**Kick-off: folding meditation bench**

Our customers who meditate kneeling want a padded bench that takes the weight off their heels and travels to class with the mat. We have nothing to offer them. We need a folding kneeling bench, 6,000 a year.

**Use**
- The seat slopes forward by 8 to 14 degrees. Its middle is 160 to 210 mm above the floor, unloaded.
- The user's calves pass underneath, so leave at least 310 mm clear between the supports.
- It carries a 100 kg user plus a 150 N sideways push at the seat, with a margin of 1.5.
- It stands without rocking on studio floors, which are rarely flat.
- It is used indoors and dry, opened and closed about 4,000 times in its life.

**Carrying**
- Folded, it slides into the side pocket of our existing mat bag: 510 x 175 x 60 mm inside.
- It weighs at most 2 kg.
- It has no loose parts. Nothing flaps while it is carried or turned over.
- It opens by hand without tools, with no more than 10 N at any point where a user would naturally pull.

**Cost**
The shop price is about 70 euros, so the packed bench may cost us 25 euros at most.

**Who makes it**
We are a small yoga-goods firm. We work with a sewing room, a metal shop for tube and sheet, a joinery with saws, presses and CNC routers, a plastics moulder and an upholsterer. Hardware comes from the usual catalogues.

Please come back with a layout, the load sums behind it and a list of what still has to be tested.

# The design

## What the sitter does to the bench

A 100 kg user puts 1,000 N on the seat, 500 N on each side. The 150 N sideways push is harder to carry, because it tries to turn a leg about its root. With legs about 150 mm long that is 150 N x 152 mm = 22.8 N m on one leg.

The pocket sets the other limit. Padding, seat and folded legs share 60 mm.

## Getting legs and slope into 60 mm

| Choice | Options | Outcome |
|---|---|---|
| Stowing the legs | Loose legs in sockets | Loose parts, which the brief rules out |
| | Hinged, one leg folding over the other | A second 15 mm layer makes 69 mm |
| | **Hinged near the ends, feet meeting in the middle** | 54 mm |
| Slope | Wedge-shaped pad | Even 8 degrees adds 154 x tan 8° = 22 mm: 76 mm |
| | **Slanted floor edge on the legs** | Adds no thickness |
| Holding a leg open | Stiff hinge alone | 22.8 N m needs about 160 N at the foot to open; 10 N is allowed |
| | Locking steel stays | Two more bought mechanisms against a 25 euro limit |
| | **Wooden batten as a stop** | Two small pieces from the leg sheet |

To put the middle of the seat about 184 mm up, with 9 degrees of slope, each leg is 138 mm long at the front, 160.5 mm at the rear and 126 mm wide at the root. Two rear edges of 160.5 mm, plus room to get a finger between the feet, put the hinge pins 355 mm apart, which leaves 345 mm for the calves. The folded feet are then 26.5 mm apart at their closest. Outboard of each pin come the open leg, the batten and the cloth's margin, which makes the board 456 mm long.

I make the board 154 mm wide. The covered seat then has 10 mm to spare on each side of the pocket, so the cloth slides in easily.

The front feet decide when the bench tips forward. With legs 126 mm wide down to the floor and 11 degrees of slope, it would tip once the whole weight stood 63 - 174 x tan 11° = 29 mm ahead of the seat's middle. So the front edge of each leg runs out 14 mm toward the floor, level with the board's edge, and the slope is 9 degrees. That gives 77 - 175 x tan 9° = 49 mm, and the folded bench grows no wider or thicker.

## A leg that the sitter's weight holds open

An upright leg would bear on the inner edge of its foot only 2.5 mm outboard of the pin. The weight would press it open with just 500 N x 2.5 mm = 1.3 N m. I let the legs lean outward by 10 degrees. The foot then bears 29 mm outboard, and on a floor where the feet can slide the weight gives 14.4 N m.

The leg swings 100 degrees. Its root is bevelled by 10 degrees and lands flat on the board. Its outer face lies on a batten with the same bevel. The floor edge has that bevel too, so the feet stand flat.

The pin lies 1 mm below the board's face, so the root comes down on the board and the weight passes from wood to wood. The root bears on about 1,450 mm², which gives 0.34 MPa.

If one foot takes the whole sideways push while the other slides, weight and push both open its leg: 14.4 + 22.8 = 37.2 N m. The root's outer edge, 16 mm from the pin, takes 500 N x 16 mm = 8 N m. The batten's top edge, 18 mm from the pin, takes the rest: 29.2 N m / 18 mm = 1,620 N, or more if the leg bears lower down the bevel. The three screws that hold each hinge to the board answer with about (1,620 - 150) N / 3 = 490 N each in shear, as the floor's push on the foot takes 150 N.

## Keeping the legs where they are put

A plain hinge with magnets would hold a leg shut but let it swing while the bench is turned over. A bought friction hinge of 1 N m does both jobs. A leg weighs about 0.2 kg with its centre some 75 mm from the pin, so its own moment is only 0.15 N m.

Opening takes (1 + 0.15) N m / 0.146 m = 8 N in the relief between the feet, and 8.3 N at the shorter front foot.

## Thicknesses set by screw points

The hinge screws are 4 x 14 mm. Their points end 15.2 mm below the board's face and 12.7 mm below the leg's. An 18 mm board leaves 2.8 mm of wood under the pad, where a 15 mm board would let the points into the foam. A 15 mm leg leaves 2.3 mm, where 12 mm would let them out.

A 25 mm board with 18 mm legs would take longer screws. It adds 0.6 dm³ of wood, about 0.4 kg, which makes 2.1 kg and 64 mm. Both are over the limit.

Taken as a point load in mid-span, the sitter bends the board most on sliding feet: 1,000 N x 413 mm / 4 = 103 N m, or 12 MPa in a 154 x 18 mm section. With the margin that is 19 MPa, and beech plywood carries at least 40 MPa.

I choose plywood over solid beech because the battens are glued across the board. A solid board moves about 1% across its width with the seasons, more than 1 mm along a 122 mm batten, and that would work the glue loose.

## Pieces and how they are made

| Piece | Material | Process | What the process asks |
|---|---|---|---|
| Seat board | Beech plywood, 18 mm, oiled | CNC router, two set-ups | Mortises and hinge pilots all from the underside; edges rounded R3 for the cloth |
| Legs, a mirrored pair | Beech plywood, 15 mm, oiled | Sawn with both bevels, then routed | Inside radii that a cutter can reach: 3 mm in the mortise, 8 mm in the relief; a rebate that runs out at the front and floor edges |
| Battens, 2 | Same 15 mm sheet, oiled | Ripped as a bevelled strip, then routed and drilled | One section over the whole strip |
| Pad | Polyurethane foam, 20 mm | Sawn from slab | Flat faces, straight edges at 30 degrees |
| Cover | Cotton twill, 0.5 mm | Cut flat, stretched, folded and stapled | A margin on the underside with a 7 mm hem |

At 6,000 a year, routed sheet needs no moulds or press tools, which serves the cost limit.

Bought parts are two friction butt hinges, 70 x 60 x 2.5 mm; twelve 4 x 14 mm and four 3 x 30 mm countersunk wood screws; and 34 upholstery staples.

## Feet, finger room and cloth

A relief 86 mm long and 6 mm deep in each floor edge leaves two feet, four for the bench. It also widens the gap between the folded legs to about 59 mm in the middle, where a finger goes in.

The cloth's margins leave 133 mm of bare wood across the underside. The legs' 126 mm roots fit between them, and the legs fold 0.5 mm off the board. Toward the front feet the legs lie over the cloth's margin, where a rebate 3 mm deep in their inner face clears the staples by 1.4 mm.

## Order of assembly

1. Oil the wooden pieces, except where they will be glued, and let them cure.
2. Lay the cover face down, then the pad, then the board with adhesive. Fold and staple the long sides, then the ends.
3. Screw each hinge to its leg, then to the board with the leg standing open.
4. Glue each batten and cramp it against its open leg. The stop thus follows the real thickness of the sheet.
5. Fold the legs, drill through the battens into the board and drive the screws.
6. Check that both legs stop alike and that the bench stands steady.

## Check against the brief

| Target | Verdict |
|---|---|
| Pocket 510 x 175 x 60 mm | Met: 462 x 155 x 54 mm over the corner folds |
| At most 2 kg | Met by estimate: about 1.7 kg, of which 1.3 kg is plywood |
| Slope 8 to 14° | Met: 9° |
| Height 160 to 210 mm | Met: 184 mm |
| 310 mm clear | Met: 345 mm between hinge barrels, 358 mm between legs |
| At most 10 N to open | Met at nominal torque: 8.3 N at the front foot; the hinge may not exceed 1.24 N m |
| No loose parts or flapping | Met: 1 N m against 0.15 N m |
| 100 kg and 150 N, margin 1.5 | Missed by estimate at the hinge screws (see below); once mended, to be tested with both loads acting at once |
| 4,000 cycles | To be tested, above all the hinge's friction |
| No rocking | Not shown: only the board's twist lets four feet settle. Work out how far it gives, and add soft feet if that is too little; to be tested on uneven floors |
| 25 euros | Not costed, so not shown: parts, work and packing must be priced before release; the wooden stops, shared sheet and tool-free processes serve it |

Weak spots, of which I accept only the shallow seat:

- **Shallow seat.** 155 mm from front to back is little for a large user. It buys the pocket fit.
- **Tipping forward.** The bench tips when the whole weight stands more than 49 mm ahead of the seat's middle, and the seat reaches 77 mm. The user's knees have to brace it, and someone who sits down too far forward can be dropped. To carry weight at the very edge, the front feet would have to reach 28 mm further, and the pocket leaves 20 mm: the buyer must be asked for a wider one. Before release sitters must try the bench with these feet and this slope.
- **Short hinge screws.** They hold in 11.7 mm of wood, about three diameters. I estimate failure near 720 N each in shear, against 490 N, or some 660 N if the leg bears over the whole bevel of the batten. Times 1.5 that is 735 to 990 N, a miss: the hinge needs a larger leaf with more screws.
- **Batten glue.** The sideways push also peels it, with an estimated 3.2 MPa at the inner edge under both loads, still to be tested; if it fails short of 1.5 times that, the batten must be wider. The two screws back it up.
- **Hinge pattern.** The leaf's holes must be checked against the supplier's drawing before any mortise is cut.

design.py (build123d, millimetres) builds the pieces and their assembly, and ends with product, the parts list, where each made piece names the folder of its shop programs. Its other words: bodies: what moves as one, the first standing still; joins: how the copies of a body hold; joints: a tree, each at 0 in the pose drawn; holds_by: the pair that keeps a setting, or hand, or load; stops: copies that meet at the end of a range; order: each copy with the way it comes from, and how far; show: about six seconds of the product at work; seat: steadied by a rider; carries: the load of its use; yearly: how many are made in a year; spec: the ratings, loads, sizes and flows of such a product; aside: pushed off its place meanwhile.

FILE: design.py
"""Folding kneeling meditation bench, lying on its pad with both legs folded."""
from math import atan, cos, degrees, radians, sin, tan

from build123d import *


PLY = 15  # beech plywood of legs and battens
EASE = 1  # round on their edges
SPLAY = 10  # bevel of roots, feet and battens: each lies flat when the leg is open
OPEN, LEAN = 90 + SPLAY, tan(radians(SPLAY))

# Seat
BOARD_L, BOARD_W = 456, 154
BOARD_T = 18  # beech plywood
BOARD_CORNER, BOARD_EASE = 4, 3  # spare the cloth
PAD_T, PAD_BEVEL, PAD_INSET = 20, 30, 1  # foam with its edges sawn at an angle
CLOTH = 0.5  # cotton twill, thickness
BARE_L, BARE_W = 432, 133  # wood left bare between the cloth's margins
HEM, HEM_W = 1.1, 7  # each margin is turned under, and stapled through both layers
PLUMP = 0.8  # the hem swells by so much toward its fold
LAP = 0.9  # the corner folds are pressed down to so much above the hems
FOLD_OUT, FOLD_DROP, FOLD_IN = 2.5, 4.5, 1.5  # corner fold: its bulge, its run down the pad, its distance from the long edge
FOLD_RUN = [(60, 1), (25, -0.2)]  # y and the share of its height left there
BOARD_Z = CLOTH + PAD_T
FACE_Z = BOARD_Z + BOARD_T  # the board's bare underside

# Upholstery staples, type 53
CROWN, WIRE_W, WIRE_T = 11.4, 0.75, 0.55
STAPLE_L = 10
SIDE_STAPLES, SIDE_PITCH = 12, 38.5
END_STAPLES, END_PITCH = 5, 33
STAPLE_IN = 2.5  # from the hem's fold

# Bought five-knuckle friction butt hinge, 70 x 60 x 2.5, let into board and leg
HINGE_X, HINGE_L = 177.5, 70
KNUCKLE, KNUCKLE_PLAY = 15, 0.3
PIN_D, PIN_DOME = 5, 1
LEAF_T, LEAF_W, LEAF_CORNER = 2.5, 30, 3  # strip, width from the pin and corners
LEAF_HOLES = [(18, -24), (22, 0), (18, 24)]  # from the pin and along it
LEAF_HOLE, LEAF_SINK = 4.5, 8.4  # 90 degree seat for a 4 mm wood screw
HINGE_TORQUE = 1  # N m of friction, which keeps the leg open or shut against six times its weight
PIN_SUNK = 1  # the pin lies below the board's face, so that the open leg's root stands on the board
MORTISE_PLAY, MORTISE_W = 0.5, HINGE_L + 4
BARREL_R = PIN_D / 2 + LEAF_T
GROOVE, MORTISE_END = BARREL_R + MORTISE_PLAY, LEAF_W + MORTISE_PLAY  # from the pin
AXIS_Z = FACE_Z - PIN_SUNK
LEG_GAPS = [(k * KNUCKLE, KNUCKLE + 2 * KNUCKLE_PLAY) for k in (-2, 0, 2)]  # middle and width
SEAT_GAPS = [(k * KNUCKLE, KNUCKLE) for k in (-1, 1)]

# Legs
LEG_W, LEG_REAR, LEG_FRONT = 126, 160.5, 140.5  # width at the root, and lengths straight down from its two ends
TOE, TOE_REBATE, TOE_PLAY = 14, 3, 1.5  # the front foot's reach beyond the root, its rebate over the hem and the play beside it
RELIEF_L, RELIEF_DEPTH, RELIEF_RAMP, RELIEF_R = 86, 6, 8, 8
LEG_GAP = 0.5  # between folded leg and board
SLANT = degrees(atan((LEG_REAR - LEG_FRONT) / LEG_W))
LEG_RISE = PIN_SUNK + LEG_GAP  # from the pin to the leg's inner face
ROOT = PIN_SUNK / cos(radians(SPLAY)) + LEG_RISE * LEAN  # from the pin to the root's inner edge

# Battens, placed so that the open leg lies on their bevel
BATTEN_L, BATTEN_W, BATTEN_BOW, BATTEN_CORNER, BATTEN_PITCH = 122, 18, 1.5, 2, 74
BATTEN_X = HINGE_X + (LEG_RISE + PLY) / cos(radians(SPLAY)) + PIN_SUNK * LEAN + BATTEN_W / 2

# Countersunk wood screws (diameter, length) and their pilot holes (diameter, depth)
HINGE_SCREW, HINGE_PILOT = (4, 14), (2.8, 12.3)
BATTEN_SCREW, BATTEN_PILOT = (3, 30), (2.1, 15.8)
SUNK = 0.2  # heads below the wood, and below the leaves so that these shut flat
CLEARANCE_D = 3.2
BATTEN_HOLES = [(PLY * LEAN / 2, side * BATTEN_PITCH / 2) for side in (-1, 1)]
HINGES = [Location((-HINGE_X, 0, AXIS_Z)), Location((HINGE_X, 0, AXIS_Z), (0, 0, 180))]
BATTENS = [Location((-BATTEN_X, 0, FACE_Z), (0, 0, 180)), Location((BATTEN_X, 0, FACE_Z))]
BATTEN_PILOTS = [(side * (BATTEN_X + x), y) for side in (-1, 1) for x, y in BATTEN_HOLES]


def hinge_room():
    """Mortise for the shut leaves, groove for the barrel and pilot holes, about the pin on the y axis."""
    with BuildPart() as room:
        with BuildSketch(), Locations(((MORTISE_END - GROOVE) / 2, 0)):
            RectangleRounded(MORTISE_END + GROOVE, MORTISE_W, LEAF_CORNER)
        extrude(amount=LEAF_T, both=True)
        with BuildSketch():
            RectangleRounded(2 * GROOVE, MORTISE_W, LEAF_CORNER)
        extrude(amount=GROOVE, both=True)
        with Locations(*LEAF_HOLES):
            Cylinder(HINGE_PILOT[0] / 2, 2 * (LEAF_T + HINGE_PILOT[1]))
    return room.part


def board_outline():
    with BuildSketch() as outline:
        RectangleRounded(BOARD_L, BOARD_W, BOARD_CORNER)
    return outline.sketch


def make_seat_board():
    with BuildPart() as board:
        extrude(board_outline(), BOARD_T)
        fillet(board.edges().filter_by(Plane.XY), BOARD_EASE)
        add([Pos(Z=-BOARD_Z) * hinge * hinge_room() for hinge in HINGES], mode=Mode.SUBTRACT)
        with Locations((0, 0, BOARD_T)), Locations(*BATTEN_PILOTS):
            Hole(BATTEN_PILOT[0] / 2, BATTEN_PILOT[1])
    return board.part


def make_pad():
    with BuildPart() as pad:
        with BuildSketch(Plane.XY.offset(PAD_T)):
            Rectangle(BOARD_L - 2 * PAD_INSET, BOARD_W - 2 * PAD_INSET)
        extrude(amount=-PAD_T, taper=PAD_BEVEL)
    return pad.part


def corner_fold(grow):
    """The end's cloth lapped over the long side's: full at the corner, running out along the end."""
    edge, inner = BOARD_W / 2 - FOLD_IN + grow, BARE_L / 2 + 2 * CLOTH - grow
    with BuildPart() as fold:
        for y, share in [(edge, 1), *FOLD_RUN]:
            x, top = BOARD_L / 2 + grow + share * FOLD_OUT, FACE_Z + HEM - CLOTH + grow + share * LAP
            knee = BOARD_Z - share * FOLD_DROP - grow / 2
            with BuildSketch(Plane.XZ.offset(-y)) as section:
                Polygon((inner, BOARD_Z), (x - 2 * FOLD_DROP, knee - FOLD_DROP), (x, knee), (x, top), (inner, top), align=None)
                fillet(section.vertices().group_by(Axis.X)[-1], BOARD_CORNER + grow)
        loft(ruled=True)
    return fold.part


def margin(width, height=0):
    """The bare wood and so much of the hem round it."""
    with BuildSketch(Plane.XY.offset(FACE_Z + height)) as outline:
        Rectangle(BARE_L + 2 * width, BARE_W + 2 * width)
    return outline.sketch


def cushion(grow):
    """Pad, board, turned-under layers and tucked corners as the stretched cloth spans them, grown all round."""
    shoulder, fold, top = PAD_INSET + PAD_T * tan(radians(PAD_BEVEL)), corner_fold(grow), HEM - CLOTH + grow
    with BuildPart() as body:
        for angle in map(radians, range(0, 91, 15)):
            inset = shoulder - (shoulder + grow) * cos(angle)
            with BuildSketch(Plane.XY.offset(BOARD_Z - (PAD_T + grow) * sin(angle))):
                RectangleRounded(BOARD_L - 2 * inset, BOARD_W - 2 * inset, BOARD_CORNER + grow * cos(angle))
        loft()
        extrude(body.faces().sort_by(Axis.Z)[-1], BOARD_T + top)
        fillet(body.edges().group_by(Axis.Z)[-1], BOARD_EASE + grow)
        loft([margin(HEM_W, top), margin(0, top + PLUMP)])
        for half in (fold, fold.mirror(Plane.XZ)):
            add([half, half.mirror(Plane.YZ)])
    return body.part


def make_cover():
    with BuildPart() as cover:
        add(cushion(CLOTH))
        add(cushion(0), mode=Mode.SUBTRACT)
        extrude(margin(HEM_W), CLOTH)  # the layer that is turned under
        extrude(margin(CLOTH), HEM + PLUMP)  # its fold
        extrude(margin(0), HEM + 2 * LAP, mode=Mode.SUBTRACT)
    return cover.part


def leg_outline():
    """The left leg's inner face: root edge on x = 0, slanted floor edge with a relief between two feet."""
    with BuildSketch() as outline:
        Polygon((0, -LEG_W / 2), (LEG_FRONT - TOE * tan(radians(SLANT)), -LEG_W / 2 - TOE),
                (LEG_REAR, LEG_W / 2), (0, LEG_W / 2), align=None)
        with Locations(Location(((LEG_FRONT + LEG_REAR) / 2, 0), 90 - SLANT)):
            Trapezoid(RELIEF_L, RELIEF_DEPTH, degrees(atan(RELIEF_DEPTH / RELIEF_RAMP)),
                      align=(Align.CENTER, Align.MIN), mode=Mode.SUBTRACT)
        fillet([v for v in outline.vertices() if abs(v.Y) < RELIEF_L / 2], RELIEF_R)
    return outline.sketch


def make_left_leg():
    with BuildPart() as leg:
        extrude(leg_outline(), PLY / cos(radians(SPLAY)), dir=(LEAN, 0, 1))
        fillet(leg.edges().filter_by(Plane.XY), EASE)
        add(Pos(-ROOT, 0, -LEG_RISE) * hinge_room(), mode=Mode.SUBTRACT)
        with Locations((0, TOE_PLAY - BARE_W / 2)):  # the folded leg clears the hem and its staples
            Box(2 * LEG_REAR, LEG_W, 2 * TOE_REBATE, align=(Align.CENTER, Align.MAX, Align.CENTER), mode=Mode.SUBTRACT)
    return leg.part


def make_right_leg():
    return mirror(make_left_leg(), Plane.YZ)


def batten_outline():
    x, y = BATTEN_W / 2, BATTEN_L / 2 - BATTEN_BOW
    with BuildSketch() as outline:
        with BuildLine():
            for side in (-1, 1):
                Line((side * x, -y), (side * x, y))
                ThreePointArc((-x, side * y), (0, side * BATTEN_L / 2), (x, side * y))
        make_face()
        fillet(outline.vertices(), BATTEN_CORNER)
    return outline.sketch


def make_batten():
    """The bevel that stops the leg faces -x."""
    with BuildPart() as batten:
        extrude(batten_outline(), PLY, dir=(0, 0, 1))
        split(bisect_by=Plane((-BATTEN_W / 2, 0, 0), z_dir=(1, 0, -LEAN)))
        fillet(batten.edges().group_by(Axis.Z)[-1], EASE)
        with Locations((0, 0, PLY - SUNK)), Locations(*BATTEN_HOLES):
            CounterSinkHole(CLEARANCE_D / 2, BATTEN_SCREW[0], counter_sink_angle=90)
    return batten.part


def leaf(gaps):
    """A leaf below z = 0 with its knuckles about the y axis, from the gaps between them."""
    with BuildPart() as plate:
        Box(LEAF_W, HINGE_L, LEAF_T, align=(Align.MIN, Align.CENTER, Align.MAX))
        fillet(plate.edges().filter_by(Axis.Z).group_by(Axis.X)[-1], LEAF_CORNER)
        with Locations(*LEAF_HOLES):
            CounterSinkHole(LEAF_HOLE / 2, LEAF_SINK / 2, counter_sink_angle=90)
        Cylinder(BARREL_R, HINGE_L, rotation=(90, 0, 0))
        for y, width in gaps:
            with Locations((0, y)):
                Box(2 * (BARREL_R + KNUCKLE_PLAY), width, 3 * BARREL_R, mode=Mode.SUBTRACT)
    return plate.part


def make_seat_leaf():
    """The hinge's fixed part: three knuckles and the pin with its domed ends."""
    with BuildPart() as fixed:
        with BuildSketch():
            with BuildLine():
                Polyline((0, HINGE_L / 2 + PIN_DOME), (0, 0), (PIN_D / 2, 0), (PIN_D / 2, HINGE_L / 2))
                TangentArc((0, HINGE_L / 2 + PIN_DOME), (PIN_D / 2, HINGE_L / 2), tangent=(1, 0))
            make_face()
        revolve(axis=Axis.Y)
        mirror(about=Plane.XZ)
        add(leaf(SEAT_GAPS))
    return fixed.part


def make_leg_leaf():
    """The hinge's moving part: two knuckles that pinch the pin."""
    with BuildPart() as moving:
        add(leaf(LEG_GAPS), rotation=(180, 0, 0))
        Cylinder(PIN_D / 2, HINGE_L, rotation=(90, 0, 0), mode=Mode.SUBTRACT)
    return moving.part


def make_wood_screw(d, length):
    """Countersunk head 2 d across, with a cross recess."""
    with BuildPart() as screw:
        with BuildSketch(Plane.XZ):
            Polygon((0, 0), (0, -length), (0.15, -length), (d / 2, 1.2 * d - length), (d / 2, -d / 2), (d, 0), align=None)
        revolve(axis=Axis.Z)
        for plane in (Plane.XZ, Plane.YZ):
            with BuildSketch(plane):
                Polygon((-0.55 * d, 0), (-0.15 * d, -d / 2), (0.15 * d, -d / 2), (0.55 * d, 0), align=None)
            extrude(amount=d / 8, both=True, mode=Mode.SUBTRACT)
    return screw.part


def make_staple():
    """The crown lies along x, its underside on z = 0."""
    hanging = (Align.CENTER, Align.MAX)
    with BuildPart() as staple:
        with BuildSketch(Plane.XZ) as wire:
            with Locations((0, WIRE_T)):
                Rectangle(CROWN, STAPLE_L, align=hanging)
            fillet(wire.vertices().group_by(Axis.Y)[-1], WIRE_T)
            Rectangle(CROWN - 2 * WIRE_T, STAPLE_L, align=hanging, mode=Mode.SUBTRACT)
        extrude(amount=WIRE_W / 2, both=True)
    return staple.part


STAPLES = [Location((SIDE_PITCH * (i - (SIDE_STAPLES - 1) / 2), side * (BARE_W / 2 + STAPLE_IN), FACE_Z + HEM + PLUMP / 2))
           for side in (-1, 1) for i in range(SIDE_STAPLES)]
STAPLES += [Location((side * (BARE_L / 2 + STAPLE_IN), END_PITCH * (i - (END_STAPLES - 1) / 2),
                      FACE_Z + HEM + (LAP if i in (0, END_STAPLES - 1) else PLUMP / 2)), (0, 0, 90))
            for side in (-1, 1) for i in range(END_STAPLES)]

if __name__ == "__main__":
    seat_leaf, leg_leaf = make_seat_leaf(), make_leg_leaf()
    batten, staple = make_batten(), make_staple()
    hinge_screw, batten_screw = make_wood_screw(*HINGE_SCREW), make_wood_screw(*BATTEN_SCREW)
    assembly = Compound(children=[
        Location((0, 0, BOARD_Z)) * make_seat_board(),  # Seat board-1
        Location((0, 0, CLOTH)) * make_pad(),  # Pad-1
        Location((0, 0, 0)) * make_cover(),  # Cover-1
        *[place * staple for place in STAPLES],  # Staple
        Location((ROOT - HINGE_X, 0, FACE_Z + LEG_GAP)) * make_left_leg(),  # Left leg-1
        Location((HINGE_X - ROOT, 0, FACE_Z + LEG_GAP)) * make_right_leg(),  # Right leg-1
        *[hinge * seat_leaf for hinge in HINGES],  # Seat leaf
        *[hinge * leg_leaf for hinge in HINGES],  # Leg leaf
        *[hinge * Location((u, v, SUNK), (180, 0, 0)) * hinge_screw for hinge in HINGES for u, v in LEAF_HOLES],  # Hinge screw
        *[hinge * Location((u, v, -SUNK)) * hinge_screw for hinge in HINGES for u, v in LEAF_HOLES],  # Hinge screw
        *[place * batten for place in BATTENS],  # Batten
        *[place * Pos(x, y, PLY - SUNK) * batten_screw for place in BATTENS for x, y in BATTEN_HOLES],  # Batten screw
    ])


def copies(name, first, last):
    return [f"{name}-{n}" for n in range(first, last + 1)]


SITTER, SWAY = 1000, 150  # newtons: the sitter's weight, and a sideways push at the seat
LEG_LEVER = ROOT + (LEG_REAR + LEG_FRONT) / 2
FOOT_OUT = LEG_LEVER * sin(radians(SPLAY)) + LEG_RISE + EASE  # from the pin out to where a sliding foot bears
STOP_MOMENT = max(SITTER / 2 * FOOT_OUT, SWAY * LEG_LEVER) / 1000  # feet that slide, or feet that grip under a sway
HINGE = {"bought": f"friction butt hinge (torque hinge) {HINGE_L} x {2 * LEAF_W} x {LEAF_T}, {HINGE_TORQUE} N m",
         "material": "steel", "finish": "nickel"}
ABOVE, BELOW = [0, 0, 1], [0, 0, -1]
SIDES = [(1, "Left", -1), (2, "Right", 1)]
LEGS = {n: [f"{name} leg-1", f"Leg leaf-{n}", *copies("Hinge screw", 3 * n - 2, 3 * n)] for n, name, _ in SIDES}
product = {
    "name": "Folding meditation bench",
    "yearly": 6000,
    "pieces": {
        "Seat board": {"folder": "seat_board", "material": "plywood", "finish": "beech"},
        "Left leg": {"folder": "left_leg", "material": "plywood", "finish": "beech"},
        "Right leg": {"folder": "right_leg", "material": "plywood", "finish": "beech"},
        "Batten": {"folder": "batten", "material": "plywood", "finish": "beech"},
        "Pad": {"folder": "pad", "material": "foam", "finish": "#e8e2c8 foam"},
        "Cover": {"folder": "cover", "material": "fabric", "finish": "#708496 fabric"},
        "Seat leaf": HINGE,
        "Leg leaf": HINGE,
        "Hinge screw": {"bought": "WOOD {}x{}".format(*HINGE_SCREW)},
        "Batten screw": {"bought": "WOOD {}x{}".format(*BATTEN_SCREW)},
        "Staple": {"bought": f"upholstery staple type 53, {CROWN} x {STAPLE_L}", "material": "galvanised steel",
                   "finish": "zinc steel", "grams": 0.1},
    },
    "bodies": {"seat": ["Seat board-1"], **{f"{name.lower()} leg": LEGS[n] for n, name, _ in SIDES}},
    "joins": [["Pad-1", "Seat board-1", "glue"],
              *[[f"Batten-{n}", "Seat board-1", "glue"] for n, _, _ in SIDES]],  # glued as well as screwed
    "joints": [{"name": f"{name.lower()} fold", "type": "hinge", "on": "seat", "moves": f"{name.lower()} leg",
                "at": [side * HINGE_X, 0, AXIS_Z], "axis": [0, side, 0], "range": [0, OPEN],
                "holds_by": [f"Leg leaf-{n}", f"Seat leaf-{n}"]} for n, name, side in SIDES],
    "stops": [{"joint": f"{name.lower()} fold", "at": at, "between": pair} for n, name, _ in SIDES
              for at, pair in ((0, [f"Leg leaf-{n}", f"Seat leaf-{n}"]), (OPEN, [f"{name} leg-1", f"Batten-{n}"]),
                               (OPEN, [f"{name} leg-1", "Seat board-1"]))],
    "order": [
        {"put": ["Seat board-1"]},
        {"put": ["Pad-1"], "from": BELOW, "travel": 30},
        {"put": ["Cover-1"], "from": BELOW, "travel": 50},  # laid flat, then folded round the edges as it is stapled
        {"put": copies("Staple", 1, 2 * SIDE_STAPLES), "from": ABOVE, "travel": 15},
        {"put": copies("Staple", 2 * SIDE_STAPLES + 1, len(STAPLES)), "from": ABOVE, "travel": 15},
        *[step for n, name, side in SIDES for step in (
            {"group": f"{name} leg with hinge", "steps": [
                {"put": [f"{name} leg-1"]},
                {"put": [f"Seat leaf-{n}", f"Leg leaf-{n}"], "from": BELOW, "travel": 15},
                {"put": copies("Hinge screw", 3 * n - 2, 3 * n), "from": BELOW, "travel": 20,
                 "aside": {f"Seat leaf-{n}": [side * LEAF_W, 0, 0]}}]},
            {"put": [f"@{name} leg with hinge"], "from": ABOVE, "travel": 20},
            {"put": copies("Hinge screw", 3 * n + 4, 3 * n + 6), "from": ABOVE, "travel": 20,
             "aside": {copy: [0, 0, 2 * LEAF_W] for copy in LEGS[n]}})],
        # Each batten is glued and cramped against its open leg; with the leg folded again it is drilled through and screwed
        {"put": copies("Batten", 1, 2), "from": ABOVE, "travel": 25},
        {"put": copies("Batten screw", 1, 4), "from": ABOVE, "travel": 35},
    ],
    "show": [{"move": {"left fold": OPEN}, "seconds": 1.5}, {"move": {"right fold": OPEN}, "seconds": 1.5},
             {"move": {"left fold": OPEN, "right fold": OPEN}, "seconds": 1},
             {"move": {"left fold": 0, "right fold": 0}, "seconds": 2}],
    "carries": [{"on": ["Left leg-1", "Right leg-1"], "newtons": SITTER}],
    "spec": {"size": [460, None, None],
             "loads": [{"joint": f"{name.lower()} fold", "newton_metres": round(STOP_MOMENT, 1)} for _, name, _ in SIDES]},
}
